Hi, I'd like us to do our own ratchet mainsheet block with a cleat on it, the unit at the deck end of the tackle on dayboats and small keelboats. Boatbuilders keep asking for one, and we'd sell about 2,000 a year. It has to leave the bench at under £90. It works against a boom block that has four sheaves and no becket, and together they must give 8:1 on 10 mm polyester sheet. It shackles to a bail of 6 mm rod on the traveller with 14 mm clear under it.

In a blow there's up to 450 N in each part of the sheet. That mustn't leave a permanent set anywhere, and the unit mustn't break below 9 kN of total pull. The crew should hold a loaded sheet with no more than 150 N at the hand. They also want to cleat it hands-free and free it again with a flick. In light air the ratchet must go off with one finger, 15 N at most, even with load on the sheet. The rope parts follow the boom right round while the cleat keeps facing the crew. Boats differ, so the cleat's lead must adjust over at least 45 degrees. Booms are low and cockpits tight: 260 mm long and 70 mm wide at most, shackle included. Keep it under 700 g, because it gets thrown about. It lives in salt water and sun, and nobody will oil it; a rinse is all it gets.

We machine, weld and fold sheet here and have a good assembly bench. Outside we can get forgings, investment and die castings, extrusions, mouldings, pressings, springs, anodising, plating and the usual marine fasteners.

**Design reasoning**

**Where eight rope parts go**

The boom block has four sheaves, so eight parts run between the blocks. Its lack of a becket puts the rope's fixed end on my unit. That leaves seven parts to turn here: three sheaves take six, and the ratchet sheave takes the last one and sends the sheet to the cleat. I round 450 N up to 500 N a part, so the shackle sees 4.0 kN and everything beyond the ratchet sees 3.5 kN.

Four sheaves in one row is the obvious layout. Three bays at 19.5 mm pitch and a ratchet pack 22.9 mm wide make 81 mm, over the 70 mm limit. A row would also turn the cleat with the boom. Putting the three small sheaves one behind another adds at least two diameters, 78 mm, to a unit that is already 231 mm long. I therefore put a triple block in its own row, joined to the ratchet block by a swivel. A second swivel carries the shackle. A set screw locks that one in either of two positions 90 degrees apart, or leaves it free.

The small sheaves are 39 mm across with a 29 mm root, nearly three rope diameters. Larger ones would be kinder to the rope but cost length. The ratchet sheave is 57 mm, which leaves room inside its bearing for pawl and switch.

**Metal carries the pull, plastic guides the rope**

An investment-cast 316 frame would need a tool and a lot of polishing. At 2,000 a year and £90, laser-cut and bent 316 sheet does the job without a dedicated casting tool. The main strap is a U of 1.9 mm sheet, 26 mm wide, bought cold rolled to at least 350 MPa proof where soft 316 has 240. At its weakest row of holes, 11.6 mm of steel is left in each leg: 4,000 / (2 × 11.6 × 1.9) = 91 MPa.

The U's floor is the hard place. Loaded by the lower post's 15.5 mm head alone, it would be a beam 19 mm long and 1.9 mm thick. Even if the legs held its ends rigid, it would see about 400 MPa, against 350 MPa proof. So a saddle of 6.35 mm bar fills the bottom of the U and takes the bending. The post's head is sunk in it.

The lower post passes into a bent channel bracket, which hangs from it on a 6 mm shoulder screw. At 3.5 kN the screw's plain shank sees 62 MPa in shear and about 324 MPa in bending, against 450 MPa proof for A4-70. Three 5 mm rivets in the bracket carry three looped straps of 1.2 mm sheet, one per small sheave. The middle strap runs on to form the becket. Each sheave turns on a 316 hub that reaches from strap leg to strap leg, so the triple's cheeks carry no sheave load. They only prop the straps where these lean in to the rivets, at up to 750 × tan 34.5° = 515 N a side.

The cheeks are moulded in glass-filled nylon, which saves mass and gives the rope smooth walls. Of these only the ratchet pair carries a sheave's load, up to 1,000 N. The small sheaves are acetal, 6,000 a year, with the groove formed by two slides. They run dry on their hubs at 1,000 / (8 × 13.2) = 9.5 MPa. Balls would turn more freely but add six more races, so of the four sheaves only the ratchet sheave runs on balls.

**Holding 450 N with a hand**

From the boom to the cleat the sheet makes only about a quarter turn round the ratchet sheave, with the arms in their middle hole. A plain round groove then gives e^(0.1π) = 1.4 at a friction of 0.2, which leaves about 330 N at the hand. A 50 degree V wedges the rope: e^(0.1π / sin 25°) = 2.1, or about 214 N. That is still too much, so sixteen cross holes put edges where 8 to 10 mm rope touches the flanks. The sheave is 6061, turned, milled and hard anodised, on two rows of 27 acetal balls that need no oil.

Twelve teeth inside it meet one pawl. The claw is hooked so that load draws it in. That makes the switch harder: holding 500 N puts roughly 470 N on the claw, and no finger lever will drag it out. So the lever turns a spindle, and the spindle turns a separate lifter through a torsion spring. Thrown under load, the lever goes over and stays, the spring winds up, and the pawl follows when the load drops or at the next haul. A sprung peg crossing a ridge in the front cheek holds both settings.

**A cleat that lets go**

Two sprung cams grip harder as the rope pulls back, and open when it is pulled and lifted off the cleat's seat. On 10 mm rope the contact lies 5.7 mm ahead of the cam's pivot and 14 mm across, a grip angle of 22 degrees, so the teeth must give a friction of 5.7 / 14 = 0.41, which is still to be shown. The top 5 mm of the jaws leans back 35 degrees so that a rope pulled toward the seat parts them. Cams and base are die cast in A380 and hard anodised: the tapered, toothed jaw comes straight from the die, where milling would take long on 4,000 cams a year.

The cleat sits on two arms of 1.9 mm sheet, embossed for stiffness. They pivot on the main strap and lock in one of five holes, 15 degrees apart. A stainless fairlead keeps the freed rope above the cams.

**What we buy, and how it goes together**

Shackle, balls, rivets, screws and nuts are standard stainless or acetal parts. The 5 mm shackle is rated at 600 kg.

The ratchet block is stacked face down: front cheek, balls, sheave, pawl, switch, head piece with its post, second ball row, back cheek. A small lip on the sheave holds the second row while the cheek goes on. Nuts for the arms drop into pockets, the strap slides over with saddle and lower post, and five rivets close it. Lock screw and lever follow. The triple is built bay by bay on one axle, riveted to its bracket and bolted to the lower post. The cleat is a unit of its own, held shut by pressed-in caps and cover. Arms, cleat, fairlead and shackle go on last.

**Check against the brief**

- 8:1 with the boom block: met, eight parts.
- 10 mm sheet: met for width. The tightest places are the small grooves and the open cams, both at 11.0 mm. At the last arm hole a sheet lifted from the cams bends about 17 degrees round the cheek's rounded wall and will chafe there. When the head is redrawn, that wall must move out of the sheet's way.
- No set at 450 N a part: to be tested. Most plain sections are low, but I estimate 230 to 270 MPa locally at the main strap's bends and post hole. Soft 316 could take a set there at 240 MPa, so the strap's sheet is cold rolled to 350 MPa: 270 / 350 = 77% of proof at worst. Soft sheet of 2.5 mm would also be strong enough, but it pushes the arms out until the cleat's nuts foul the bends of their seats. The bracket's middle rivet, 5 mm in the model, carries 1,500 N and sees about 241 MPa in bending, too much for soft 316. It must grow to 6 mm, for about 140 MPa. The test needs a long cleated pull too, as the acetal balls can creep flat.
- 9 kN without breaking: to be tested. The pull test must also watch the triple's strap loops and the bracket's end holes.
- 150 N at the hand: missed so far by the sum, and to be tested with rope. The wedge alone leaves about 214 N, so the cross holes must supply the rest. Arm holes that bring the cleat nearer the shackle give less wrap and less grip. The V must close to 32 degrees: e^(0.1π / sin 16°) = 3.13, or 144 N in the middle hole. That takes a 62 mm sheave, since at 57 mm under 1 mm of metal is left between groove and balls. If the cross holes can't cover those nearer the shackle, the arms' range must shift toward the triple.
- Hands-free cleating and release: to be tested at 450 N. With the shackle at the deck the jaws open toward the deck, so the flick that frees the sheet is downward. The weak spot is the nylon cover, where the base's rim presses it onto the arm's edge; the pressure there must be worked out before release.
- Switch at 15 N, even with load on the sheet: missed in part. With load on the sheet the lever goes over, but the ratchet stays in until the load drops or the next haul. The force is to be tested: I estimate 7 to 9 N, and 13.3 N if friction runs 40% higher. That is why the knob stands 10 mm from the spindle: at 7.8 mm the worst case would be 13.3 × 10 / 7.8 = 17 N, a miss. Let go right on the ridge's point, the lever can balance there. The claw then reaches only about 0.5 mm into the teeth, against 2 mm when it is fully down. So the ridge's point must move some 6 degrees toward off, where the claw is clear. For the buyer: is it enough that the ratchet lets go at the next haul?
- Turning with the boom: missed so far, and to be tested with rope. The swivel itself turns right round, but with the triple crossways its ends reach 30 mm from the swivel's axis. The part that runs from the ratchet sheave to the boom is centred 28.5 mm out, so the triple pushes it aside and rubs it. To clear its corners, √(30² + 20²) = 36 mm out, it must run more than 36 + 5 = 41 mm out. So the 62 mm ratchet sheave must sit 13 mm off the swivels' axis, away from the cleat: 31 + 13 = 44 mm. That takes wider strap legs, longer arms and a head 5 mm higher.
- Cleat lead: met, 60 degrees in five settings, with screws to undo.
- Length and width: met, 231 mm and 63 mm, the width being the cleat's base. With the larger ratchet sheave and the higher head the length is 231 + 5 + 5 = 241 mm, still under 260 mm.
- Under 700 g: to be weighed. The model is about 590 g. Moving the ratchet sheave adds by estimate 15 g in sheave and cheeks, 30 g in the strap and 15 g in the arms: 590 + 15 + 30 + 15 = 650 g.
- Traveller bail: met. The bow is 11 mm wide inside and leaves 15 mm beyond the post for the 6 mm rod, and the shackle's 10.4 mm eyes pass through the 14 mm under it.
- Salt, sun and no oil: to be tested. A380's copper makes the castings the likeliest to corrode, and the 316 pawl is unhardened and will wear. The pawl must become a hardened stainless such as 17-4PH, and the castings a low-copper alloy if salt pits them. The plastics need UV-stabilised grades, not yet specified.
- £90: not costed; quotes and bench time have yet to be added up. Bent sheet, the bought shackle, die-cast cams and plain small sheaves serve it.

**Still open**

- The model below still has the 57 mm ratchet sheave with its 50 degree V, on the swivels' axis. It also has the 5 mm middle rivet, the 316 pawl and the ridge's point where the pawl half engages.
- The 62 mm sheave, its 32 degree V and its place 13 mm off that axis hold up the release. Cheeks, strap legs, head, lock screws and arms have to be drawn round it, and the claw's load and the grams worked out anew. The pressure on the cleat's cover has to be worked out too.
- The buyer's answer on the switch holds it up too.

design.py (build123d, millimetres) builds the pieces and their assembly, and ends with product, the parts list, where each made piece names the folder of its shop programs. Its other words: bodies: what moves as one, the first standing still; joins: how the copies of a body hold; joints: a tree, each at 0 in the pose drawn; after: joints that move first; holds_by: the pair that keeps a setting, or hand, or load; stops: copies that meet at the end of a range; followers: pushed along until they touch; springs: their two ends; order: each copy with the way it comes from, and how far; show: about six seconds of the product at work; stands: false if it is held, hung or bolted down; mounted: what a wall, door or bench holds; set: formed after fitting; comes_out: pulls right out; carries: the load of its use; yearly: how many are made in a year; spec: the ratings, loads, sizes and flows of such a product. Part 1 of 2:

FILE: design.py
"""Mainsheet block: 57 mm ratchet block with swivel shackle and cam cleat, over a 39 mm triple with becket."""
from math import acos, asin, atan2, cos, degrees, hypot, radians, sin, sqrt, tan

from build123d import *


SHEET, STRIP = 1.9, 1.21  # stock gauges; every inside bend radius is one gauge or more
DRAFT = 1
PLAY, FIT = 0.1, 0.2  # a side; FIT where cut and moulded pieces meet
M5_CLEAR, CLEAT_HOLE = 5.3, 5.5
NUT_FLATS, LOCK_NUT, THIN_NUT = 8, (4.7, 1.5), 2.5  # M5: ISO 7040 and ISO 4035
CLINCH_HOLE, WASHER = 6.4, 1  # M5 clinch nut and the arm screws' captive washer
BALL_LIP = 0.4  # keeps a row of balls in its track while the next piece goes on

# Ratchet block; heights count from the sheave's axis
BLOCK_Z = 144.7
INSIDE = 9.525  # half the room between the strap's legs
OUTSIDE = INSIDE + SHEET
STRAP_HALF, STRAP_TOP, STRAP_FLOOR, STRAP_CORNER = 13, 51.5, -37.5, 5
SADDLE_FLOOR, SADDLE_HEIGHT, SADDLE_EDGE = STRAP_FLOOR + SHEET, 6.35, 2  # saddle of 3/4 x 1/4 inch bar
SADDLE_TOP, SADDLE_HALF = SADDLE_FLOOR + SADDLE_HEIGHT, INSIDE - 0.25  # clears a strap that is bent narrow
RIVET_D, RIVET_HOLE, PIN_D, PIN_HOLE = 4, 4.2, 5, 5.2
HEAD_RIVET_X, HEAD_RIVET_Z = 8.3, 45
HUB_RIVET_X, HUB_RIVET_Z, PAWL_Z = 7.8, 4, -9.7
HEAD_RIVETS = [(-HEAD_RIVET_X, HEAD_RIVET_Z), (HEAD_RIVET_X, HEAD_RIVET_Z)]
HUB_RIVETS = [(-HUB_RIVET_X, HUB_RIVET_Z), (HUB_RIVET_X, HUB_RIVET_Z)]
RIVETS = [*HEAD_RIVETS, *HUB_RIVETS, (0, PAWL_Z)]
PIVOT, LOCK, EAR_R = (11, -6), (0, 34), 5.5  # the arms' two screws; the strap's ear under the arm
NUT_POCKET, LOCK_BOSS = 2.7, 6  # the arms' nuts lie behind the strap; 12 mm is left for the rope
CHEEK_FOOT = SADDLE_TOP + FIT  # flat behind the strap
CHEEK_R, CHEEK_IN, CHEEK_TOP, CHEEK_TOP_HALF = 31, 7.3, 50.8, 13.5
HEAD_WALL_Z, HEAD_WALL_R = 39, 6  # lower end of the walls round the head piece, rounded as a rope guide
HEAD_LENGTH, HEAD_HEIGHT = 23.6, 7.938  # head piece of 3/4 x 5/16 inch bar
ARROW_R, ARROW_FROM, ARROW_TO = 24, 225, 175  # hauling direction
LABEL, LABEL_Z, FILM = (16.5, 7.4, 3), (15, -22), 0.3

# Sheave for rope to 10 mm
SHEAVE_R, SHEAVE_HALF, GROOVE_R, GROOVE_ROOT, GROOVE_MOUTH = 28.5, 7, 21, 2, 5.5  # a 50 degree V, which wedges rope of 8 to 10 mm
GRIP_HOLES, GRIP_D, GRIP_R = 16, 4.5, 25.2  # cross holes, whose edges bite the wedged rope
BALL_D, BALLS, RACE_R = 4, 27, 19.4
RACE = BALL_D / 2 + PLAY
BALL_Y = CHEEK_IN + BALL_LIP - RACE
WEB = BALL_Y - RACE
TEETH, TOOTH_R, TOOTH_ROOT, BACKLASH = 12, 15, 1.3, 0.6
RING_R, LIP_R = 14.8, 17.4  # bore of the inner race; foot of the back race's lip
PAWL_THICK, PAWL_EYE, PAWL_LIFT, SLEEVE_D = 4.76, 4.75, 21, 7
CLAW_HEEL, CLAW_TOP, TAIL_TOP = (-14.5, -0.2), (-13.2, 3.6), 7.35  # the claw's face is hooked, so load draws it in
SPRING_X, SPRING_FLOOR, SPRING_LENGTH, SPRING_D, SPRING_WIRE = -9.3, 2, 8, 2.8, 0.25
SPRING_TILT, SPRING_POCKET = 12, (3.3, 1.7)  # the spring leans along its pocket's swing
SPRING_SEAT = Pos(SPRING_X, PAWL_Z + SPRING_FLOOR) * Rot(0, 0, -SPRING_TILT)

# Switch. The spindle turns the lifter through a spring, so it can be thrown while load holds the pawl in
SPINDLE_Z, SPINDLE_D, SPINDLE_HOLE, SHANK_HOLE, THROW = 1.5, 7, 7.25, 7.4, 40
ROCKER_HALF, ROCKER_R, ROCKER_BACK, ROCKER_FRONT = 3, 10.6, 1.6, CHEEK_IN - 0.15
ARBOR_D, PILOT_D, LIFTER_TOP = 5.4, 4.6, -2.25
FINGER_R, FINGER_REACH = 1.5, 4.6
DOG_R, DOG_AT, DOG_LENGTH = 1, 5.2, 3  # one on the spindle and one on the lifter; the spring holds them together
LIFT_R, LIFT_WIRE, LIFT_PITCH, LIFT_LEG = 3.2, 0.6, 0.62, 4
DETENT_Z, DETENT_FLOOR, DETENT_D, DETENT_WIRE = 4.5, 2.8, 2.5, 0.35
DETENT_PEG_D, DETENT_PEG, DETENT_NOSE, DETENT_CUP = 3.6, 8, 1, (2.7, 5.6)
RIDGE_R, RIDGE_ANGLE, RIDGE_SLOPES, RIDGE_ARC = 11.1, 93, (23, -31), 12  # the ridge's point, and its flanks toward on and off
STEM, SOCKET_FLOOR, SOCKET_TOP = 3.9, 4.6, 8.6
LEVER_SCREW_D, LEVER_SCREW_LENGTH, LEVER_SCREW_SEAT = 2.2, 19, -7.2
LEVER_LIFT, LEVER_THICK, LEVER_HUB, KNOB_R, KNOB_AT, KNOB_HEIGHT = 1.1, 2.2, 4.2, 4.2, 10, 5.6

# Swivels and shackle
POST_D, HEAD_BORE, LOWER_POST_D, POST_HOLE = 9.9, 10, 11.3, 11.5
FLANGE_D, FLANGE, POST_LENGTH = 14, 2, 24.5
DIMPLE_D, DIMPLE = 4.2, 2  # seats for the swivel lock
SET_SCREW_TIP = 5.3
HEAD_FLOOR = HEAD_RIVET_Z - HEAD_HEIGHT / 2
SHACKLE_Z, SHACKLE_SWING = 59, 112
BOW_D, BOW_R, BOW_RISE, EYE_D, EYE_IN, EYE_OUT = 5, 8, 16.5, 10.4, 5.2, 10.8  # stock 5 mm D shackle
PADDLE_D, PADDLE_LENGTH, PADDLE_THICK, PADDLE_HOLE, COLLAR, PIN_THREAD = 7.6, 9, 2.8, 2.5, 1.5, 5  # the pin is plain where it leaves the eyes
LOWER_HEAD_D, LOWER_HEAD, COUNTERBORE = 15.5, 2.6, (8, 2.8)  # head of the lower post, sunk in the saddle
HOLLOW_D, HOLLOW = 7, 11  # lightens the lower post
SWIVEL_WASHER_D, SWIVEL_WASHER = 15, 2.5  # leaves the lower swivel 0.2 of end play
BOLT_D, BOLT_HOLE, BOLT_SHOULDER, BOLT_THREAD = 6, 6.1, 16, 7  # shoulder screw with an M5 end; its plain shank carries the triple

# Cleat arms; drawn about their pivot with the cleat's seat level
ARM_TILT, ARM_STEP, ARM_HOLES = 12, 15, 5
HOLE_R = hypot(LOCK[0] - PIVOT[0], LOCK[1] - PIVOT[1])
LOCK_ANGLE = degrees(atan2(LOCK[1] - PIVOT[1], LOCK[0] - PIVOT[0])) + ARM_TILT
ARM_HOLE_AT = [(HOLE_R * cos(a), HOLE_R * sin(a)) for a in (radians(LOCK_ANGLE + ARM_STEP * (k - ARM_HOLES // 2)) for k in range(ARM_HOLES))]
HOOK_OUT, HOOK_IN, HOOK_START, HOOK_END, LOBE_R = 47.2, 30.6, 75, 147, 5.8  # the hook's arc passes the head rivets at every hole
ARM_BACK, ARM_SHOULDER, NOTCH, NOTCH_FLOOR = 25, 44.5, 3.4, 11.2
SEAT, SEAT_END, SEAT_WIDTH, CLEAT_X = 15.5, 56.5, 14, 43
PANEL_RISE, PANEL_SLOPE, PANEL_BITE = 0.9, 35, 7

# Cam cleat for two M5 screws at 38 mm centres; heights count from the seat
CLEAT_HALF, BASE_R, BASE_WALL, BASE_ROOF, CAST_DRAFT = 19, 12.6, 2, 2.7, 3
COVER, BASE_TOP, TAB_WIDTH, TAB_HEIGHT = 2.2, 10.5, 4, 2.4
CAM_FLOOR, CAM_HEIGHT, CAM_OPEN = 11.3, 17, 45
CAM_OVERRUN, PEG_PLAY = 6, 0.5  # the cams shut on each other and bear on their posts, with their pegs clear in the slots
CAM_HUB, CAM_FRONT, CAM_TAPER, JAW_DRAFT = 11.8, 12.7, 4, 1.5
LEAD_IN, LEAD_IN_ANGLE, LEAD_IN_R = 3.7, 35, 24  # the jaws roll back at the top, so that a rope pulled down parts them
CAM_FACE_R, CAM_FACE_X = 20, 8.2  # toothed arc
CAM_TEETH, CAM_PITCH, CAM_TOOTH = 8, 6.5, 0.9
CAM_POST_R, CAM_POST_TOP, BOSS_R, BORE_WAIST, POST_DRAFT = 5.2, 27.2, 5, 14.7, 1.5  # posts, balls, pegs and springs
PLUG_HOLE, PLUG_D, PLUG = 7, 7.08, 3  # hollow plugs on caps and cover, pressed into the posts, keep the cleat shut
DRAIN = (16, 4)  # in the cover
CAM_BALL, CAM_BALLS, CAM_ROWS = 3, 12, (BASE_TOP + 1.5, 24.2)
CAM_LAND = (CAM_ROWS[0] + CAM_BALL / 2 + 0.02 - CAM_FLOOR, CAM_ROWS[1] - CAM_BALL / 2 - PLAY - CAM_FLOOR)
CAP_D, CAP_TOP, CAP_LIP = 15, 29, 1.3
PEG_D, PEG_R, PEG_ANGLE, PEG_LENGTH, PEG_ROOT = 3, 12, 100, 5.6, 0.6
COIL_R, COIL_WIRE, COIL_PITCH, COIL_FLOOR, PEG_LEG, WALL_LEG_ANGLE = 6.2, 1, 1.05, 3.2, 10.5, -25
FAIRLEAD_WIDTH, FAIRLEAD_HALF, FAIRLEAD_HEIGHT, FAIRLEAD_FOOT = 11, 7, 19.3, 2

# Triple block; heights count from its axle
TRIPLE_Z, BAY = 44, 19.5
BAY_IN = BAY / 2 - STRIP
SMALL_R, SMALL_HALF, SMALL_GROOVE, SMALL_ROOT, SMALL_WEB = 19.5, 6.6, 5.5, 14.5, 1.3
HUB_D, HUB_END_D = 8, 6.8
SHELL_R, SHELL_IN, SHELL_OUT = 20.5, 7.1, 9.65
BRIDGE, SHOULDER, SHOULDER_HALF, SHELL_TOP, SHELL_TOP_HALF, SHELL_WALL = 28, 31.3, 9.8, 35, 6.5, 1.6
BAIL_HALF, BAIL_NECK, BAIL_TAPER, BAIL_KINK, BAIL_END, BAIL_R = 8.5, 5.6, 29.5, 33, -1, 2
PIN_Z = 41
BECKET_Z, BECKET_R, BECKET_IN, JOGGLE, SPACER_D = -37.5, 6.5, 6.6, (-22, -31), 12.4
WINDOW_HALF, WINDOW = 3.8, (-13, -30)
BRACKET_IN, BRACKET_FOOT, BRACKET_TOP, BRACKET_HALF, BRACKET_TOP_HALF, BRACKET_KNEE, BOLT_Z = 5.8, 35.3, 60.5, 27, 10.5, 42.5, 51.5
BRACKET_HOLES = [(-BAY, PIN_Z, PIN_HOLE), (0, PIN_Z, PIN_HOLE), (BAY, PIN_Z, PIN_HOLE), (0, BOLT_Z, BOLT_HOLE)]
LOWER_POST_END = 45.6
SMALL_LABEL, SMALL_LABEL_Z = (10.6, 22, 4.2), 17.2

UP = (Align.CENTER, Align.CENTER, Align.MIN)
DOWN = (Align.CENTER, Align.CENTER, Align.MAX)


def polar(r, angle, centre=(0, 0)):
    return centre[0] + r * cos(radians(angle)), centre[1] + r * sin(radians(angle))


def tangent(point, r, side):
    """Where a line from the point touches the circle of radius r about the origin."""
    return polar(r, degrees(atan2(point[1], point[0])) + side * (90 - degrees(asin(r / hypot(*point)))))


def both_sides(corners):
    """The right half of an outline, (x, y, corner radius) upward, closed with its mirror image."""
    return [*corners, *((-x, y, r) for x, y, r in reversed(corners) if x)]


def rounded(corners):
    """A face through (x, y, corner radius)."""
    with BuildSketch() as outline:
        Polygon(*(c[:2] for c in corners), align=None)
        for x, y, r in corners:
            if r:
                fillet(outline.vertices().sort_by_distance((x, y, 0))[0], r)
    face = outline.face()
    return face if face.normal_at().Z > 0 else -face


def folded(plane, inside, gauge):
    """Sheet wrapped round a section and drawn out square to it; the piece's outline trims it."""
    return extrude(plane * (offset(inside, gauge, mode=Mode.PRIVATE) - inside), 40, both=True, mode=Mode.PRIVATE)


def teardrop(r, top):
    with BuildSketch() as outline:
        Circle(r)
        add(rounded(both_sides([(*tangent(top[0][:2], r, -1), 0), *top])))
    return outline.sketch


def drill_shape(d, depth):
    """What a drill takes out, downward from z = 0."""
    return revolve(Plane.XZ * rounded([(0, 0, 0), (d / 2, 0, 0), (d / 2, -depth, 0), (0, -depth - d / 2 / tan(radians(59)), 0)]), mode=Mode.PRIVATE)


def leg_tip(r, angle, length, z):
    """End of a torsion spring's leg that leaves its coil at the angle; a positive length runs anticlockwise."""
    return (*polar(length, angle + 90, polar(r, angle)), z)


def make_torsion_spring(r, wire, *legs):
    low, high = (leg[2] for leg in legs)
    with BuildPart() as spring:
        with BuildSketch(Plane.XZ):
            with Locations((r, (low + high) / 2)):
                RectangleRounded(wire + 0.04, high - low + wire + 0.04, 0.4 * wire)
        revolve(axis=Axis.Z)
        for angle, length, z in legs:
            with Locations(Plane(leg_tip(r, angle, length, z), z_dir=polar(length, angle + 90))):
                Cylinder(wire / 2, abs(length), align=DOWN)
    return spring.part


# ---- ratchet block
STRAP_HOLES = [*((point, RIVET_HOLE) for point in RIVETS), (PIVOT, M5_CLEAR), (LOCK, M5_CLEAR), ((0, SPINDLE_Z), SHANK_HOLE)]


def strap_leg():
    with BuildSketch() as leg:
        add(rounded(both_sides([(STRAP_HALF, STRAP_FLOOR, 0), (STRAP_HALF, STRAP_TOP, STRAP_CORNER)])))
        with Locations(PIVOT):
            Circle(EAR_R)
        with Locations((0, HEAD_RIVET_Z)):
            Circle(2.4, mode=Mode.SUBTRACT)
    return leg.sketch


def make_main_strap():
    with BuildPart() as strap:
        add(folded(Plane.YZ, rounded(both_sides([(INSIDE, SADDLE_FLOOR, SHEET), (INSIDE, 2 * STRAP_TOP, 0)])), SHEET))
        with BuildSketch(Plane.XZ):
            add(strap_leg())
        extrude(amount=2 * OUTSIDE, both=True, mode=Mode.INTERSECT)
        for point, d in STRAP_HOLES:
            with Locations(Plane.XZ * Pos(point)):
                Hole(d / 2)
        with Locations((0, 0, SADDLE_FLOOR)):
            Hole(POST_HOLE / 2, SHEET)
    return strap.part


def make_saddle():
    """Fills the strap's bends, so that the strap carries the lower post in plain tension."""
    with BuildPart() as saddle:
        Box(2 * STRAP_HALF, 2 * SADDLE_HALF, SADDLE_HEIGHT, align=DOWN)
        fillet(saddle.edges().filter_by(Axis.X).group_by(Axis.Z)[0], SADDLE_EDGE)
        CounterBoreHole(POST_HOLE / 2, *COUNTERBORE)
    return saddle.part


RIDGE_CENTRES = [Vector(polar(-RIDGE_ARC, RIDGE_ANGLE + slope, polar(RIDGE_R, RIDGE_ANGLE))) for slope in RIDGE_SLOPES]  # about the spindle


def make_front_cheek():
    # Lies flat, with z = 0 in the block's middle
    inner = Plane.XY.offset(CHEEK_IN)
    outline = teardrop(CHEEK_R, [(CHEEK_TOP_HALF, CHEEK_TOP, 1.5)])
    lean, ring_end = tan(radians(DRAFT)), WEB + 0.35
    reach = Vector(HUB_RIVET_X, HUB_RIVET_Z - SPINDLE_Z).dot(Vector(polar(1, -THROW / 2)))
    stop_r = reach - ROCKER_HALF - ROCKER_FRONT * lean  # the rocker stops on these bosses
    with BuildPart() as cheek:
        with BuildSketch(inner):
            add(outline)
        extrude(amount=INSIDE - CHEEK_IN)
        fillet(cheek.edges().group_by(Axis.Z)[-1], 1.2)
        split(bisect_by=Plane.ZX.offset(CHEEK_FOOT))
        with BuildSketch(Plane.XY.offset(INSIDE)):  # arrow
            with BuildLine():
                CenterArc((0, 0), ARROW_R, ARROW_TO + 10, ARROW_FROM - ARROW_TO - 10)
            trace(line_width=1.2)
            add(rounded([(*polar(ARROW_R - 2, ARROW_TO + 12), 0), (*polar(ARROW_R + 2, ARROW_TO + 12), 0), (*polar(ARROW_R, ARROW_TO), 0)]))
        extrude(amount=0.3)
        with BuildSketch(inner) as walls:  # round the head piece and the post's flange
            add(outline)
            with Locations((0, HEAD_WALL_Z)):
                Rectangle(80, 100, align=(Align.CENTER, Align.MAX), mode=Mode.SUBTRACT)
            fillet(walls.vertices().group_by(Axis.Y)[0], HEAD_WALL_R)
        extrude(amount=-CHEEK_IN, taper=DRAFT)
        for z, width, height in ((HEAD_RIVET_Z, HEAD_LENGTH, HEAD_HEIGHT), (HEAD_FLOOR, FLANGE_D + 0.6, 6)):
            with BuildSketch():
                with Locations((0, z)):
                    Rectangle(width + 2 * (FIT + CHEEK_IN * lean), height + 2 * (FIT + CHEEK_IN * lean))
            extrude(amount=CHEEK_IN, taper=DRAFT, mode=Mode.SUBTRACT)
        with BuildSketch(Plane.XZ):  # inner race
            add(rounded([(RING_R, CHEEK_IN, 0), (RING_R + 0.1, ring_end, 0), (RACE_R - RACE - 0.05, ring_end, 0), (RACE_R - RACE, BALL_Y, 0), (RACE_R, BALL_Y, 0), (RACE_R, CHEEK_IN, 0)]))
        revolve(axis=Axis.Z)
        with Locations((0, 0, BALL_Y)):
            Torus(RACE_R, RACE, mode=Mode.SUBTRACT)
        for places, r, end in ((HUB_RIVETS, stop_r, 0), ([(0, PAWL_Z)], PAWL_EYE, PAWL_THICK / 2 + FIT)):
            with Locations([(x, y, end) for x, y in places]):
                Cone(r, r + (CHEEK_IN - end) * lean, CHEEK_IN - end, align=UP)
        with BuildSketch(inner):  # ridge that the detent peg crosses
            with Locations((0, RING_R - 1)):
                Rectangle(14, 3)
            with Locations([centre + (0, SPINDLE_Z) for centre in RIDGE_CENTRES]):
                Circle(RIDGE_ARC - (CHEEK_IN - DETENT_Z) * lean, mode=Mode.SUBTRACT)
        extrude(amount=ring_end - CHEEK_IN, taper=DRAFT)
        with BuildSketch(inner):  # boss behind the pivot's nut, and a rib to the pawl's boss
            with Locations(PIVOT):
                Circle(NUT_FLATS / 2 + 2)
            with Locations((0, -RING_R)):
                Rectangle(PAWL_EYE + 2, 6)
            Circle(RING_R + 1, mode=Mode.INTERSECT)
        extrude(amount=ring_end - CHEEK_IN, taper=DRAFT)
        with BuildSketch(inner):  # seat of the pawl spring
            with Locations(SPRING_SEAT * Pos(0, SPRING_LENGTH + 0.4)):
                Rectangle(SPRING_D + 3, 3.6)
        extrude(amount=-CHEEK_IN, taper=DRAFT)
        with Locations(SPRING_SEAT * Pos(0, SPRING_LENGTH)):
            Box(SPRING_D + 0.4, 2, SPRING_D + 0.3, align=(Align.CENTER, Align.MAX, Align.CENTER), mode=Mode.SUBTRACT)
        with BuildSketch(inner):  # boss behind the lock's nut
            with Locations(LOCK):
                RectangleRounded(13, 9.6, 3)
        boss = extrude(amount=LOCK_BOSS - CHEEK_IN, taper=5, mode=Mode.PRIVATE)
        add(boss.fillet(0.8, boss.edges().group_by(Axis.Z)[0]))
        with BuildSketch(Plane.XY.offset(INSIDE)):
            with Locations(PIVOT, LOCK):
                RegularPolygon(NUT_FLATS / 2 + PLAY, 6, major_radius=False)
        extrude(amount=-NUT_POCKET, mode=Mode.SUBTRACT)
        with Locations(PIVOT, LOCK):
            Hole(M5_CLEAR / 2)
        with BuildSketch(inner):
            with Locations((0, HEAD_RIVET_Z)):
                Rectangle(HEAD_LENGTH + 2 * FIT, HEAD_HEIGHT + 2 * FIT)
        extrude(amount=INSIDE, mode=Mode.SUBTRACT)
        with Locations(HUB_RIVETS):
            Hole(RIVET_HOLE / 2)
        with Locations((0, SPINDLE_Z), (0, PAWL_Z)):
            Hole(SPINDLE_HOLE / 2)
        with Locations(Plane.XZ.offset(-CHEEK_TOP)):
            Cylinder(POST_D / 2 + 0.4, 6, mode=Mode.SUBTRACT)
    return cheek.part


def make_back_cheek():
    return mirror(make_front_cheek(), Plane.XY)


def tooth_gap():
    """Steep face, root and ramp of the gap in which the claw lies, as corners about the sheave's axis."""
    heel, top, eye = (Vector(p) + Vector(0, PAWL_Z) for p in (CLAW_HEEL, CLAW_TOP, tangent(CLAW_HEEL, PAWL_EYE, 1)))
    back = (heel - eye).normalized() * BACKLASH
    return [(p.X, p.Y) for p in (top + (top - heel) * 0.3 + back, heel + back, heel + (eye - heel) * 0.45)]

def make_ratchet_sheave():
    with BuildPart() as sheave:
        with BuildSketch(Plane.XZ):
            add(rounded([(TOOTH_R, 0, 0), (GROOVE_R, 0, 0), (GROOVE_R, GROOVE_ROOT, 0), (SHEAVE_R, GROOVE_MOUTH, 0), (SHEAVE_R, SHEAVE_HALF, 0),
                         (RACE_R + RACE + BALL_LIP, SHEAVE_HALF, 0), (RACE_R + RACE, SHEAVE_HALF - BALL_LIP, 0), (RACE_R + RACE, WEB, RACE), (TOOTH_R, WEB, 0)]))
            mirror(about=Plane.XZ)
            add(rounded([(LIP_R, -WEB, 0), (RACE_R, -WEB, 0), (RACE_R, -WEB - BALL_LIP, 0), (LIP_R + BALL_LIP, -WEB - BALL_LIP, 0)]) - Pos(RACE_R, -BALL_Y) * Circle(RACE, mode=Mode.PRIVATE))
        revolve(axis=Axis.Z)
        face, root, ramp = tooth_gap()
        with BuildSketch():
            with PolarLocations(0, TEETH):
                add(rounded([(*face, 0), (*root, TOOTH_ROOT), (*ramp, 0)]))
        extrude(amount=WEB, both=True, mode=Mode.SUBTRACT)
        with PolarLocations(GRIP_R, GRIP_HOLES):
            Hole(GRIP_D / 2)
    return sheave.part


def pawl_outline(stock=0):
    finger = Vector(polar(FINGER_REACH, THROW / 2 - 90, (0, SPINDLE_Z - PAWL_Z)))
    tail = finger.rotate(Axis.Z, PAWL_LIFT).X + FINGER_R  # the face that the lifter's finger pushes
    with BuildSketch() as outline:
        Circle(PAWL_EYE)
        add(rounded([(*tangent(CLAW_HEEL, PAWL_EYE, 1), 0), (PAWL_EYE, 0, 0), (PAWL_EYE, TAIL_TOP, 1), (tail, TAIL_TOP, 0.3), (tail, PAWL_EYE + 0.3, 1), (SPRING_X + SPRING_D, CLAW_TOP[1], 0),
                     (CLAW_TOP[0] - stock, CLAW_TOP[1], 0.4), (CLAW_HEEL[0] - stock, CLAW_HEEL[1], TOOTH_ROOT + PLAY)]))
    return outline.sketch

def make_pawl():
    pocket = drill_shape(*SPRING_POCKET)
    with BuildPart() as pawl:
        with BuildSketch():
            add(pawl_outline())
        extrude(amount=PAWL_THICK / 2, both=True)
        Hole((SLEEVE_D + PLAY) / 2)
        with Locations(Plane((SPRING_X + PLAY, CLAW_TOP[1], 0), z_dir=(0, 1, 0))):
            add(pocket, mode=Mode.SUBTRACT)
    return pawl.part


def make_pawl_sleeve():
    """Takes the pawl's thrust to the ends of its rivet."""
    with BuildPart() as sleeve:
        Cylinder(SLEEVE_D / 2, 2 * INSIDE)
        chamfer(sleeve.edges().filter_by(GeomType.CIRCLE).sort_by(Axis.Z)[-1], 0.3)
        Hole(RIVET_HOLE / 2)
    return sleeve.part


def detent_bore(length):
    r = DETENT_PEG_D / 2 + 0.05
    return Solid.make_cone(r, r + length * tan(radians(0.55)), length, Plane((0, DETENT_FLOOR, DETENT_Z), z_dir=(0, 1, 0)))


def make_switch_spindle():
    shoulder = LIFTER_TOP + PLAY
    with BuildPart() as spindle:
        with BuildSketch(Plane.XY.offset(ROCKER_BACK)):
            Rectangle(2 * ROCKER_HALF, ROCKER_R, align=(Align.CENTER, Align.MIN))
            Circle(ROCKER_R, mode=Mode.INTERSECT)
            Circle(SPINDLE_D / 2)
        extrude(amount=ROCKER_FRONT - ROCKER_BACK)
        with Locations((0, 0, ROCKER_FRONT)):
            Cone(SPINDLE_D / 2, SPINDLE_D / 2 - 0.02, SOCKET_TOP - ROCKER_FRONT, align=UP)
        with Locations((0, 0, shoulder)):
            Cone(ARBOR_D / 2 - 0.04, ARBOR_D / 2, ROCKER_BACK - shoulder, align=UP)
            Cone(PILOT_D / 2 - 0.05, PILOT_D / 2, shoulder - LEVER_SCREW_SEAT, align=DOWN)
        with Locations((-DOG_R, DOG_AT, ROCKER_BACK)):
            Cylinder(DOG_R, DOG_LENGTH, align=DOWN)
        with BuildSketch(Plane.XY.offset(SOCKET_TOP)):
            RectangleRounded(STEM + 0.15, STEM + 0.15, 0.8)
        extrude(amount=SOCKET_FLOOR - SOCKET_TOP, taper=0.55, mode=Mode.SUBTRACT)
        with Locations((0, 0, LEVER_SCREW_SEAT)):
            Cone(LEVER_SCREW_D / 2 + PLAY + 0.12, LEVER_SCREW_D / 2 + PLAY, SOCKET_FLOOR - LEVER_SCREW_SEAT, align=UP, mode=Mode.SUBTRACT)
        add(detent_bore(12), mode=Mode.SUBTRACT)
    return spindle.part


def make_lifter():
    """Turns on the spindle's pilot and in the back cheek; its finger lifts the pawl. z = 0 is the face toward the spring."""
    finger, dog, length = (0, -FINGER_REACH), (DOG_R, DOG_AT), INSIDE - PLAY + LIFTER_TOP
    with BuildPart() as lifter:
        Cone(SPINDLE_D / 2 - 0.07, SPINDLE_D / 2, length, align=DOWN)
        for end in (finger, dog):
            with BuildSketch():
                SlotCenterPoint((end[0] / 2, end[1] / 2), end, 2 * FINGER_R)
            extrude(amount=-ROCKER_FRONT - LIFTER_TOP, taper=0.55)
        with BuildSketch():
            with Locations(finger):
                Circle(FINGER_R)
            Circle(LIFT_R + LIFT_WIRE / 2 + 0.25, mode=Mode.SUBTRACT)
            with Locations(dog):
                Circle(DOG_R)
        extrude(amount=DOG_LENGTH)
        Cone(PILOT_D / 2 + PLAY + 0.07, PILOT_D / 2 + PLAY, length, align=DOWN, mode=Mode.SUBTRACT)
    return lifter.part


# The lift spring runs anticlockwise and forward, from the leg under the lifter's dog to the leg under the spindle's
LIFT_SPREAD = degrees(acos((LIFT_R + LIFT_WIRE / 2 + DOG_R) / hypot(DOG_R, DOG_AT)) - atan2(DOG_R, DOG_AT))
LIFT_ANGLE, LIFT_FLOOR = 5 * 360 - 2 * LIFT_SPREAD, LIFTER_TOP + PLAY + LIFT_WIRE / 2
LIFT_LEGS = (90 + LIFT_SPREAD, -LIFT_LEG, LIFT_FLOOR), (90 - LIFT_SPREAD, LIFT_LEG, LIFT_FLOOR + LIFT_PITCH * LIFT_ANGLE / 360)


def make_lift_spring():
    return make_torsion_spring(LIFT_R, LIFT_WIRE, *LIFT_LEGS)


FLANK_CENTRE = RIDGE_CENTRES[0].rotate(Axis.Z, THROW / 2)  # of the flank that the peg's nose rests on, seen from the spindle
DETENT_AT = FLANK_CENTRE.Y + sqrt((RIDGE_ARC - DETENT_NOSE) ** 2 - FLANK_CENTRE.X ** 2) + DETENT_NOSE - DETENT_PEG
DETENT_LENGTH = DETENT_AT + DETENT_CUP[1] - DETENT_FLOOR


def detent_profile():
    """Half section from the tail: a 90 degree nose with a round tip."""
    r, centre = DETENT_PEG_D / 2, DETENT_PEG - DETENT_NOSE
    point = centre + DETENT_NOSE * sqrt(2)
    return rounded(both_sides([(r, 0, 0), (r, point - r, 0), (0, point, DETENT_NOSE)])) & Rectangle(r, 2 * DETENT_PEG, align=Align.MIN, mode=Mode.PRIVATE)


def make_detent_peg():
    cup = drill_shape(*DETENT_CUP)
    with BuildPart() as peg:
        with BuildSketch(Plane.XZ):
            add(detent_profile())
        revolve(axis=Axis.Z)
        add(cup, rotation=(180, 0, 0), mode=Mode.SUBTRACT)
    return peg.part


def make_switch_lever():
    knob, shank = polar(KNOB_AT, -90 - THROW / 2), OUTSIDE + LEVER_LIFT - SOCKET_TOP
    with BuildPart() as lever:
        with BuildSketch():
            Circle(LEVER_HUB)
            SlotCenterPoint((knob[0] / 2, knob[1] / 2), knob, 1.5 * LEVER_HUB)
        extrude(amount=LEVER_THICK)
        fillet(lever.edges().group_by(Axis.Z)[-1], 0.6)
        with Locations(knob):
            Cone(KNOB_R, KNOB_R - 0.3, KNOB_HEIGHT, align=UP)
        fillet(lever.edges().group_by(Axis.Z)[-1], 1.2)
        with Locations(knob):  # cored from below
            Cone(KNOB_R - 1.8, KNOB_R - 2, KNOB_HEIGHT - LEVER_THICK, align=UP, mode=Mode.SUBTRACT)
        Cone(SPINDLE_D / 2 - 0.07, SPINDLE_D / 2, shank, align=DOWN)  # shank, square stem and pilot hole
        with BuildSketch(Plane.XY.offset(-shank)):
            RectangleRounded(STEM, STEM, 0.8)
        extrude(amount=SOCKET_FLOOR + FIT - SOCKET_TOP, taper=0.55)
        Cylinder(0.425 * LEVER_SCREW_D, 3 * shank, align=DOWN, mode=Mode.SUBTRACT)
    return lever.part


def make_head_piece():
    with BuildPart() as head:
        Box(HEAD_LENGTH, 2 * INSIDE, HEAD_HEIGHT)
        Hole(HEAD_BORE / 2)
        with Locations(Plane.XZ.offset(INSIDE)):
            Hole(2, INSIDE)  # M4
            with GridLocations(2 * HEAD_RIVET_X, 0, 2, 1):
                Hole(RIVET_HOLE / 2)
    return head.part


def post_profile(d, head_d, head, length):
    """Half section of a swivel post: z = 0 is the face of its head that bears."""
    r = d / 2
    return [(0, -head), (head_d / 2, -head), (head_d / 2, 0), (r, 0), (r, length - 0.8), (r - 0.8, length), (0, length)]


def make_post(d, head_d, head, length, cross_hole, hole_d):
    with BuildPart() as post:
        with BuildSketch(Plane.XZ):
            Polygon(*post_profile(d, head_d, head, length), align=None)
        revolve(axis=Axis.Z)
        with Locations(Plane.XZ * Pos(0, cross_hole)):
            Cylinder(hole_d / 2, 2 * d, mode=Mode.SUBTRACT)
    return post.part


HEAD_POST = (POST_D, FLANGE_D, FLANGE, POST_LENGTH, SHACKLE_Z - HEAD_FLOOR, PIN_HOLE)
LOWER_POST_Z = BLOCK_Z + SADDLE_TOP - COUNTERBORE[1]
LOWER_POST = (LOWER_POST_D, LOWER_HEAD_D, LOWER_HEAD, LOWER_POST_Z - TRIPLE_Z - LOWER_POST_END, LOWER_POST_Z - TRIPLE_Z - BOLT_Z, BOLT_HOLE)


def make_head_post():
    dimple = drill_shape(DIMPLE_D, DIMPLE)
    with BuildPart() as post:
        add(make_post(*HEAD_POST))
        with Locations([side * Pos(0, HEAD_HEIGHT / 2, POST_D / 2) for side in (Plane.XZ, Plane.YZ)]):
            add(dimple, mode=Mode.SUBTRACT)
    return post.part


def make_lower_post():
    hollow = drill_shape(HOLLOW_D, HOLLOW)
    with BuildPart() as post:
        add(make_post(*LOWER_POST))
        with Locations(Pos(0, 0, -LOWER_HEAD) * Rot(180, 0, 0)):
            add(hollow, mode=Mode.SUBTRACT)
    return post.part


def make_swivel_washer():
    """Takes the triple's knocks to the strap when the sheet is slack."""
    with BuildPart() as washer:
        Cylinder(SWIVEL_WASHER_D / 2, SWIVEL_WASHER, align=UP)
        Hole(POST_HOLE / 2)
    return washer.part


# ---- arms and cleat
def arm_outline(seat_edge):
    """The arm's side, with the seat's strip running up to seat_edge."""
    middle, cap = (HOOK_OUT + HOOK_IN) / 2, (HOOK_OUT - HOOK_IN) / 2
    seat_start, foot = ARM_BACK + NOTCH, SEAT - 2 * SHEET
    with BuildSketch() as outline:
        with BuildLine():
            ThreePointArc(polar(HOOK_OUT, HOOK_START), polar(HOOK_OUT, 120), polar(HOOK_OUT, HOOK_END))
            ThreePointArc(polar(HOOK_OUT, HOOK_END), polar(cap, HOOK_END + 90, polar(middle, HOOK_END)), polar(HOOK_IN, HOOK_END))
            inner = ThreePointArc(polar(HOOK_IN, HOOK_END), polar(HOOK_IN, 120), polar(HOOK_IN, 100))
            bay = TangentArc(inner @ 1, (7.7, 16), tangent=inner % 1)
            neck = TangentArc(bay @ 1, polar(LOBE_R, 70), tangent=bay % 1)
            lobe = ThreePointArc(neck @ 1, (-LOBE_R, 0), polar(LOBE_R, 255))
            ThreePointArc(lobe @ 1, (30, -5.7), (SEAT_END, foot))
            FilletPolyline((SEAT_END, foot), (SEAT_END, seat_edge), (seat_start, seat_edge), (seat_start, NOTCH_FLOOR + NOTCH / 2), radius=5)
            RadiusArc((seat_start, NOTCH_FLOOR + NOTCH / 2), (ARM_BACK, NOTCH_FLOOR + NOTCH / 2), NOTCH / 2 + 1e-9)
            FilletPolyline((ARM_BACK, NOTCH_FLOOR + NOTCH / 2), (ARM_BACK, ARM_SHOULDER), polar(HOOK_OUT, HOOK_START), radius=3)
        make_face()
    return outline.sketch


def arm_form(depth):
    """All that lies inboard of the arm's inner face (depth 0) or outer face (depth SHEET)."""
    notch = ARM_BACK + NOTCH / 2
    left, low, top = notch - PANEL_BITE + 1, NOTCH_FLOOR - 4.7, SEAT - 5.2
    panel = rounded([(9.6, 42, 2.2), (8.2, 30, 20), (12.2, 17, 20), (4.6, -2.6, 3), (22, -4.6, 50), (39, 1.6, 50), (53, top, 2), (notch + 6, top, 2), (notch + 3, low, 4),
                     (left, low, 6), (left, 41.4, 2.2)])
    with BuildPart() as form:
        for rise in (0, PANEL_RISE):
            with BuildSketch(Plane.XY.offset(depth + rise)):
                add(panel)
                offset(amount=(depth - SHEET) * tan(radians(PANEL_SLOPE / 2)) + (PANEL_RISE / 2 - rise) / tan(radians(PANEL_SLOPE)))
        loft()
        with Locations((0, 20, depth)):
            Box(140, 100, 10, align=DOWN)
        with BuildSketch(Plane.YZ.offset(notch)):
            add(rounded([(0, -1, 0), (70, -1, 0), (70, 20, 0), (SEAT - depth, 20, 0), (SEAT - depth, depth, 2 * SHEET - depth), (0, depth, 0)]))
        extrude(amount=70 - notch)
    return form.part


def make_front_arm():
    with BuildPart() as arm:
        add(arm_form(SHEET))
        add(arm_form(0), mode=Mode.SUBTRACT)
        with BuildSketch():
            add(arm_outline(SEAT + 10))
        extrude(amount=20, mode=Mode.INTERSECT)
        with BuildSketch(Plane.XZ):
            add(rounded([(-60, -1, 0), (SEAT_END, -1, 0), (SEAT_END, SEAT_WIDTH, 5), (ARM_BACK + NOTCH, SEAT_WIDTH, 5), (ARM_BACK + NOTCH, 4, 0), (-60, 4, 0)]))
        extrude(amount=60, both=True, mode=Mode.INTERSECT)
        with Locations((0, 0), *ARM_HOLE_AT):
            Hole(M5_CLEAR / 2)
        with Locations(Plane.XZ.offset(-SEAT) * Pos(CLEAT_X, CLEAT_HALF - OUTSIDE)):
            Cylinder(CLINCH_HOLE / 2, 4 * SHEET, mode=Mode.SUBTRACT)
    return arm.part


def make_back_arm():
    return mirror(make_front_arm(), Plane.XY)


def post_radius(z):
    return CAM_POST_R - (z - BASE_TOP) * tan(radians(POST_DRAFT))


def ball_circle(z):
    return post_radius(z) + CAM_BALL / 2 + PLAY


def base_radius(z):
    return BASE_R - (z - COVER) * tan(radians(CAST_DRAFT))


def cleat_casting():
    roof, waist, lean = BASE_TOP - BASE_ROOF, BORE_WAIST, tan(radians(CAST_DRAFT))
    with BuildPart() as base:
        with BuildSketch(Plane.XY.offset(COVER)):
            SlotCenterToCenter(2 * CLEAT_HALF, 2 * BASE_R, rotation=90)
        extrude(amount=BASE_TOP - COVER, taper=CAST_DRAFT)
        fillet(base.edges().group_by(Axis.Z)[-1], 0.6)
        with BuildSketch(Plane.XY.offset(COVER)):
            SlotCenterToCenter(2 * CLEAT_HALF, 2 * (BASE_R - BASE_WALL), rotation=90)
        room = extrude(amount=roof - COVER, taper=CAST_DRAFT, mode=Mode.PRIVATE)
        add(room.fillet(0.8, room.edges().group_by(Axis.Z)[-1]), mode=Mode.SUBTRACT)
        with BuildSketch(Plane.XY.offset(COVER)):  # notches for the cover's tabs
            Rectangle(TAB_WIDTH + 2 * PLAY, 4 * CLEAT_HALF)
        extrude(amount=TAB_HEIGHT + PLAY, taper=CAST_DRAFT, mode=Mode.SUBTRACT)
        split(bisect_by=Plane.XZ)
        with Locations((0, -CLEAT_HALF)):
            with Locations((0, 0, COVER)):
                Cone(BOSS_R, BOSS_R + (roof - COVER) * lean, roof - COVER, align=UP)
            with Locations((0, 0, BASE_TOP)):
                Cone(CAM_POST_R, post_radius(CAM_POST_TOP), CAM_POST_TOP - BASE_TOP, align=UP)
            fillet(base.edges().filter_by(GeomType.CIRCLE).filter_by(lambda e: roof - 0.01 < e.arc_center.Z < BASE_TOP + 0.01 and abs(e.radius - CAM_POST_R) < 0.4), 0.6)
            with Locations((0, 0, BASE_TOP)):  # lip round the lower balls
                Torus(ball_circle(CAM_ROWS[0]) + CAM_BALL / 2, BALL_LIP)
            with Locations((0, 0, waist)):
                Cone(M5_CLEAR / 2 + (waist - COVER) * lean, M5_CLEAR / 2, waist - COVER, align=DOWN, mode=Mode.SUBTRACT)
                Cone(M5_CLEAR / 2, M5_CLEAR / 2 + (CAM_POST_TOP - waist) * lean, CAM_POST_TOP - waist, align=UP, mode=Mode.SUBTRACT)
        with BuildSketch(Plane.XY.offset(roof)):  # the slot's end stops the open cam
            spare = degrees(PEG_PLAY / PEG_R)
            SlotArc(Edge.make_three_point_arc(*(polar(PEG_R, PEG_ANGLE - a, (0, -CLEAT_HALF)) for a in (spare - CAM_OVERRUN, CAM_OPEN / 2, CAM_OPEN - spare))),
                    PEG_D + 2 * (PEG_PLAY + BASE_ROOF * lean))
        extrude(amount=BASE_ROOF, taper=CAST_DRAFT, mode=Mode.SUBTRACT)
        mirror(about=Plane.XZ)
    return base.part


PLUG_SEATS = [Plane((0, y, z), z_dir=(0, 0, out)) for y in (-CLEAT_HALF, CLEAT_HALF) for z, out in ((CAM_POST_TOP, 1), (COVER, -1))]


def make_cleat_base():
    casting, seat = cleat_casting(), drill_shape(PLUG_HOLE, PLUG + 0.5)
    with BuildPart() as base:
        add(casting)
        with Locations(PLUG_SEATS):
            add(seat, mode=Mode.SUBTRACT)
    return base.part


def make_cleat_cover():
    with BuildPart() as cover:
        with BuildSketch():
            SlotCenterToCenter(2 * CLEAT_HALF, 2 * BASE_R, rotation=90)
            SlotOverall(*DRAIN, rotation=90, mode=Mode.SUBTRACT)
        extrude(amount=COVER)
        with BuildSketch(Plane.XY.offset(COVER)):
            Rectangle(TAB_WIDTH, 2 * (CLEAT_HALF + BASE_R - 0.2))
            Rectangle(TAB_WIDTH, 2 * (CLEAT_HALF + BASE_R - BASE_WALL), mode=Mode.SUBTRACT)
        extrude(amount=TAB_HEIGHT, taper=CAST_DRAFT)
        with GridLocations(0, 2 * CLEAT_HALF, 1, 2):
            Cylinder(PLUG_D / 2, COVER + PLUG, align=UP)
            chamfer(cover.edges().group_by(Axis.Z)[-1], 0.25)
            Hole(M5_CLEAR / 2)
    return cover.part


CAM_CENTRE = (CAM_FACE_X, CLEAT_HALF - CAM_FACE_R)


def cam_outline(z):
    """Round hub, smooth front, and the eccentric arc that grips, at height z; the rope runs along +x at y = CLEAT_HALF."""
    front, hub = (size - z * tan(radians(CAM_TAPER)) for size in (CAM_FRONT, CAM_HUB))
    jaw = CAM_FACE_R - z * tan(radians(JAW_DRAFT))
    nose, heel = (front, CAM_CENTRE[1] + sqrt(jaw ** 2 - (front - CAM_FACE_X) ** 2)), polar(jaw, 143, CAM_CENTRE)
    shift = Vector(CAM_FRONT - CAM_HUB, 0)
    leave = Vector(tangent(tuple(Vector(heel) - shift), hub, 1)) + shift
    with BuildSketch() as outline:
        with BuildLine():
            ThreePointArc(nose, polar(jaw, 120, CAM_CENTRE), heel)
            Line(heel, leave)
            ThreePointArc(leave, shift - (0, hub), (front, 0))
            Line((front, 0), nose)
        make_face()
        for corner, r in ((nose, 2.4), (heel, 6)):
            fillet(outline.vertices().sort_by_distance((*corner, 0))[0], r)
    return Pos(0, 0, z) * outline.face()

def make_front_cam():
    """z = 0 is the cam's underside."""
    lean, land = tan(radians(CAST_DRAFT)), CAM_LAND
    low, high = (ball_circle(z) + CAM_BALL / 2 + PLAY for z in CAM_ROWS)
    bore = [post_radius(CAM_FLOOR + z) + 2 * PLAY + 0.02 for z in land]  # bears on the post before a heavy load can flatten the balls
    levels = [cam_outline(z) for z in (0, CAM_HEIGHT)]
    with BuildPart() as cam:
        loft(levels, ruled=True)
        with Locations((CAM_FACE_X, CLEAT_HALF - LEAD_IN - LEAD_IN_R)):
            Cone(LEAD_IN_R + CAM_HEIGHT * tan(radians(LEAD_IN_ANGLE)), LEAD_IN_R, CAM_HEIGHT, align=UP, mode=Mode.INTERSECT)
        fillet(cam.edges().group_by(Axis.Z)[-1], 0.8)
        for k in range(CAM_TEETH):
            groove = [Pos(*CAM_CENTRE, z) * Rot(0, 0, 89 + k * CAM_PITCH) * Pos(CAM_FACE_R - z * tan(radians(JAW_DRAFT)) - CAM_TOOTH, 0) * rounded([(0, 0, 0.2), (2, -2, 0), (2, 2, 0)])
                      for z in (-1, CAM_HEIGHT + 1)]
            loft(groove, mode=Mode.SUBTRACT)
        with BuildSketch(Plane.XZ):  # two races and the bore between them
            add(rounded([(0, 0, 0), (low + 0.04, 0, 0), (low - land[0] * lean + 0.04, land[0], 0.8), (bore[0], land[0], 0), (bore[1], land[1], 0),
                         (high - 0.08, land[1], 0.8), (high - 0.08 + (CAM_HEIGHT - land[1]) * lean, CAM_HEIGHT, 0), (0, CAM_HEIGHT, 0)]))
        revolve(axis=Axis.Z, mode=Mode.SUBTRACT)
        with Locations((6.4, 11.8)):  # cored nose
            Cone(3.4, 3.4 - (CAM_HEIGHT - 3) * lean, CAM_HEIGHT - 3, align=UP, mode=Mode.SUBTRACT)
        with Locations(polar(PEG_R, PEG_ANGLE)):
            step = (CAM_FLOOR - BASE_TOP) * tan(radians(POST_DRAFT))
            Cone(PEG_D / 2 + step - PEG_LENGTH * tan(radians(POST_DRAFT)), PEG_D / 2 + step, PEG_LENGTH, align=DOWN)
        fillet(cam.edges().filter_by(GeomType.CIRCLE).sort_by_distance((*polar(PEG_R, PEG_ANGLE), 0))[0], PEG_ROOT)
    return cam.part


def make_back_cam():
    return mirror(make_front_cam(), Plane.XZ)


def make_cam_cap():
    with BuildPart() as cap:
        Cylinder(CAP_D / 2, CAP_TOP - CAM_POST_TOP + CAP_LIP, align=DOWN)
        fillet(cap.edges().group_by(Axis.Z)[-1], 0.5)
        with Locations((0, 0, CAM_POST_TOP - CAP_TOP)):
            Cylinder(post_radius(CAM_POST_TOP) + FIT, CAP_LIP, align=DOWN, mode=Mode.SUBTRACT)
            Cylinder(PLUG_D / 2, PLUG, align=DOWN)
        chamfer(cap.edges().sort_by(Axis.Z)[0], 0.25)
        Hole(M5_CLEAR / 2)
    return cap.part


# The cam spring runs anticlockwise and downward, from the leg on the peg to the leg on the base's wall
PEG_LEG_ANGLE = PEG_ANGLE + 90 - degrees(asin((COIL_R + (PEG_D + COIL_WIRE) / 2 - 0.08) / PEG_R))
COIL_ANGLE = 4 * 360 + WALL_LEG_ANGLE - PEG_LEG_ANGLE
COIL_TOP = COIL_FLOOR + COIL_PITCH * COIL_ANGLE / 360
WALL_LEG = (base_radius(COIL_FLOOR) - BASE_WALL - (COIL_R + COIL_WIRE / 2) * cos(radians(WALL_LEG_ANGLE))) / -sin(radians(WALL_LEG_ANGLE))

CAM_LEGS = (WALL_LEG_ANGLE, WALL_LEG, COIL_FLOOR), (PEG_LEG_ANGLE, -PEG_LEG, COIL_TOP)
WALL_TIP, PEG_TIP = (leg_tip(COIL_R, *leg) for leg in CAM_LEGS)


def make_front_cam_spring():
    return make_torsion_spring(COIL_R, COIL_WIRE, *CAM_LEGS)


def make_back_cam_spring():
    return mirror(make_front_cam_spring(), Plane.XZ)


def make_fairlead():
    under = rounded(both_sides([(40, -5, 0), (40, 0, 0), (FAIRLEAD_HALF, 0, FAIRLEAD_FOOT + STRIP), (FAIRLEAD_HALF, FAIRLEAD_HEIGHT - STRIP, FAIRLEAD_HALF - 0.001)]))
    with BuildPart() as fairlead:
        add(folded(Plane.YZ, under, STRIP))
        with BuildSketch():
            SlotCenterToCenter(2 * CLEAT_HALF, FAIRLEAD_WIDTH, rotation=90)
            with GridLocations(0, 2 * CLEAT_HALF, 1, 2):
                Circle(CLEAT_HOLE / 2, mode=Mode.SUBTRACT)
        extrude(amount=2 * FAIRLEAD_HEIGHT, mode=Mode.INTERSECT)
    return fairlead.part


# ---- triple block
BAIL_LOOP = PIN_D / 2  # beds on the head pin
BAIL_SLANT = degrees(atan2(BAY_IN, PIN_Z - BAIL_KINK) - asin(BAIL_LOOP / hypot(BAY_IN, PIN_Z - BAIL_KINK)))


def bail_outline(becket):
    """A leg seen along the axle."""
    top = [(BAIL_HALF, BAIL_TAPER, 0), (BAIL_NECK, BRACKET_FOOT, 0), (BAIL_NECK, BRACKET_TOP, 0)]
    end, r = (BECKET_Z, BECKET_R) if becket else (BAIL_END, BAIL_HALF)
    with BuildSketch() as outline:
        add(rounded(both_sides([(r, end, 0), (BAIL_HALF, 0, 0), *top])))
        with Locations((0, end)):
            Circle(r)
        with Locations([(0, 0), (0, BECKET_Z)][:1 + becket]):
            Circle(PIN_HOLE / 2, mode=Mode.SUBTRACT)
        if becket:
            with Locations((0, sum(WINDOW) / 2)):
                SlotOverall(WINDOW[0] - WINDOW[1], 2 * WINDOW_HALF, rotation=90, mode=Mode.SUBTRACT)
    return outline.sketch


def make_bail(becket, legs):
    apex = (0, PIN_Z + BAIL_LOOP / sin(radians(BAIL_SLANT)), BAIL_LOOP)
    with BuildPart() as bail:
        add(folded(Plane.YZ, rounded(both_sides([*legs, (BAY_IN, BAIL_KINK, BAIL_R), apex])), STRIP))
        with BuildSketch(Plane.XZ):
            add(bail_outline(becket))
        extrude(amount=BAY, both=True, mode=Mode.INTERSECT)
    return bail.part


def make_triple_strap():
    return make_bail(False, [(BAY_IN, 2 * BECKET_Z, 0)])


def make_becket_strap():
    """Its legs are joggled onto the spacer in a closing tool, once it is over its cheeks."""
    return make_bail(True, [(BECKET_IN, 2 * BECKET_Z, 0), (BECKET_IN, JOGGLE[1], 4), (BAY_IN, JOGGLE[0], 4)])


def make_shell(becket):
    """Half a housing, lying flat: z = 0 is the middle of its bay."""
    outline = teardrop(SHELL_R, [(SHOULDER_HALF, SHOULDER, 0), (SHELL_TOP_HALF, SHELL_TOP, 0)])
    with BuildPart() as shell:
        with BuildSketch(Plane.XY.offset(SHELL_IN)):
            add(outline)
        extrude(amount=SHELL_OUT - SHELL_IN)
        fillet(shell.edges().group_by(Axis.Z)[-1], 1.2)
        with BuildSketch(Plane.XY.offset(SHELL_IN)) as bridge:
            add(outline)
            with Locations((0, BRIDGE)):
                Rectangle(60, 60, align=(Align.CENTER, Align.MAX), mode=Mode.SUBTRACT)
        extrude(amount=-SHELL_IN, taper=DRAFT)
        with BuildSketch():  # cored
            add(bridge.sketch_local)
            offset(amount=-SHELL_WALL)
        extrude(amount=SHELL_IN - 1, taper=DRAFT, mode=Mode.SUBTRACT)
        with BuildSketch(Plane.XY.offset(SHELL_IN)):  # thrust ring that keeps the sheave's rim clear
            Circle(HUB_D / 2 + 2.3)
            Circle(HUB_D / 2 + 0.2, mode=Mode.SUBTRACT)
        extrude(amount=-0.3)
        with BuildSketch(Plane.YZ):  # shoulder under the strap's slant
            Polygon((SHOULDER - 0.2, SHELL_OUT + 0.1), (SHELL_TOP + 1, SHELL_IN - 1), (SHELL_TOP + 1, SHELL_OUT + 0.1), align=None)
        extrude(amount=SHELL_R, both=True, mode=Mode.SUBTRACT)
        with BuildSketch(Plane.XY.offset(BAY_IN)):  # bed of the strap
            end = -SHELL_TOP if becket else BAIL_END
            SlotCenterPoint((0, end + SHELL_TOP), (0, end), 2 * (BAIL_HALF + FIT))
        extrude(amount=STRIP, mode=Mode.SUBTRACT)
        Hole(HUB_END_D / 2 + PLAY)
    return shell.part


def make_triple_cheek():
    return make_shell(False)


def make_becket_cheek():
    return make_shell(True)


def make_small_sheave():
    bore = HUB_D / 2 + 0.12
    with BuildPart() as sheave:
        with BuildSketch(Plane.XZ):  # cored sides
            add(rounded([(bore, 0, 0), (SMALL_R, 0, 0), (SMALL_R, SMALL_HALF, 0.4), (15.4, SMALL_HALF, 1), (11.6, SMALL_WEB, 1), (bore + 2.6, SMALL_WEB, 1), (bore + 2.4, SMALL_HALF, 0),
                         (bore + 0.06, SMALL_HALF, 0)]))
            mirror(about=Plane.XZ)
            with Locations((SMALL_ROOT + SMALL_GROOVE, 0)):
                Circle(SMALL_GROOVE, mode=Mode.SUBTRACT)
        revolve(axis=Axis.Z)
    return sheave.part


def make_hub():
    with BuildPart() as hub:
        Cylinder(HUB_END_D / 2, 2 * BAY_IN)
        chamfer(hub.edges().filter_by(GeomType.CIRCLE), 0.3)
        Cylinder(HUB_D / 2, 2 * SHELL_IN)
        Hole(PIN_HOLE / 2)
    return hub.part


def make_becket_spacer():
    with BuildPart() as spacer:
        with BuildSketch(Plane.XZ):
            add(rounded([(PIN_HOLE / 2, 0, 0), (SPACER_D / 2, 0, 0), (SPACER_D / 2 - 0.12, BECKET_IN, 0.6), (PIN_HOLE / 2 + 0.06, BECKET_IN, 0)]))
            mirror(about=Plane.XZ)
        revolve(axis=Axis.Z)
    return spacer.part


def bracket_flank():
    return rounded(both_sides([(BRACKET_HALF, BRACKET_FOOT, 3.5), (BRACKET_HALF, BRACKET_KNEE, 5), (BRACKET_TOP_HALF, BRACKET_TOP - 2 * SHEET, 0), (BRACKET_TOP_HALF, BRACKET_TOP, 0)]))


def make_bracket():
    with BuildPart() as bracket:
        add(folded(Plane.XZ, rounded(both_sides([(BRACKET_IN, 0, 0), (BRACKET_IN, BRACKET_TOP - SHEET, SHEET)])), SHEET))
        with BuildSketch(Plane.YZ):
            add(bracket_flank())
            for y, z, d in BRACKET_HOLES:
                with Locations((y, z)):
                    Circle(d / 2, mode=Mode.SUBTRACT)
        extrude(amount=BAY, both=True, mode=Mode.INTERSECT)
        with Locations((0, 0, BRACKET_TOP)):
            Hole(POST_HOLE / 2, 2 * SHEET)
    return bracket.part


def make_label(width, height, corner):
    with BuildPart() as label:
        with BuildSketch():
            RectangleRounded(width, height, corner)
        extrude(amount=FILM)
    return label.part


def make_block_label():
    return make_label(*LABEL)


def make_triple_label():
    return make_label(*SMALL_LABEL)


def make_coil(d, wire, length):
    with BuildPart() as coil:
        Cylinder(d / 2, length, align=UP)
        Hole(d / 2 - wire)
    return coil.part


def make_pawl_spring():
    return make_coil(SPRING_D, SPRING_WIRE, SPRING_LENGTH)


def make_detent_spring():
    return make_coil(DETENT_D, DETENT_WIRE, DETENT_LENGTH)
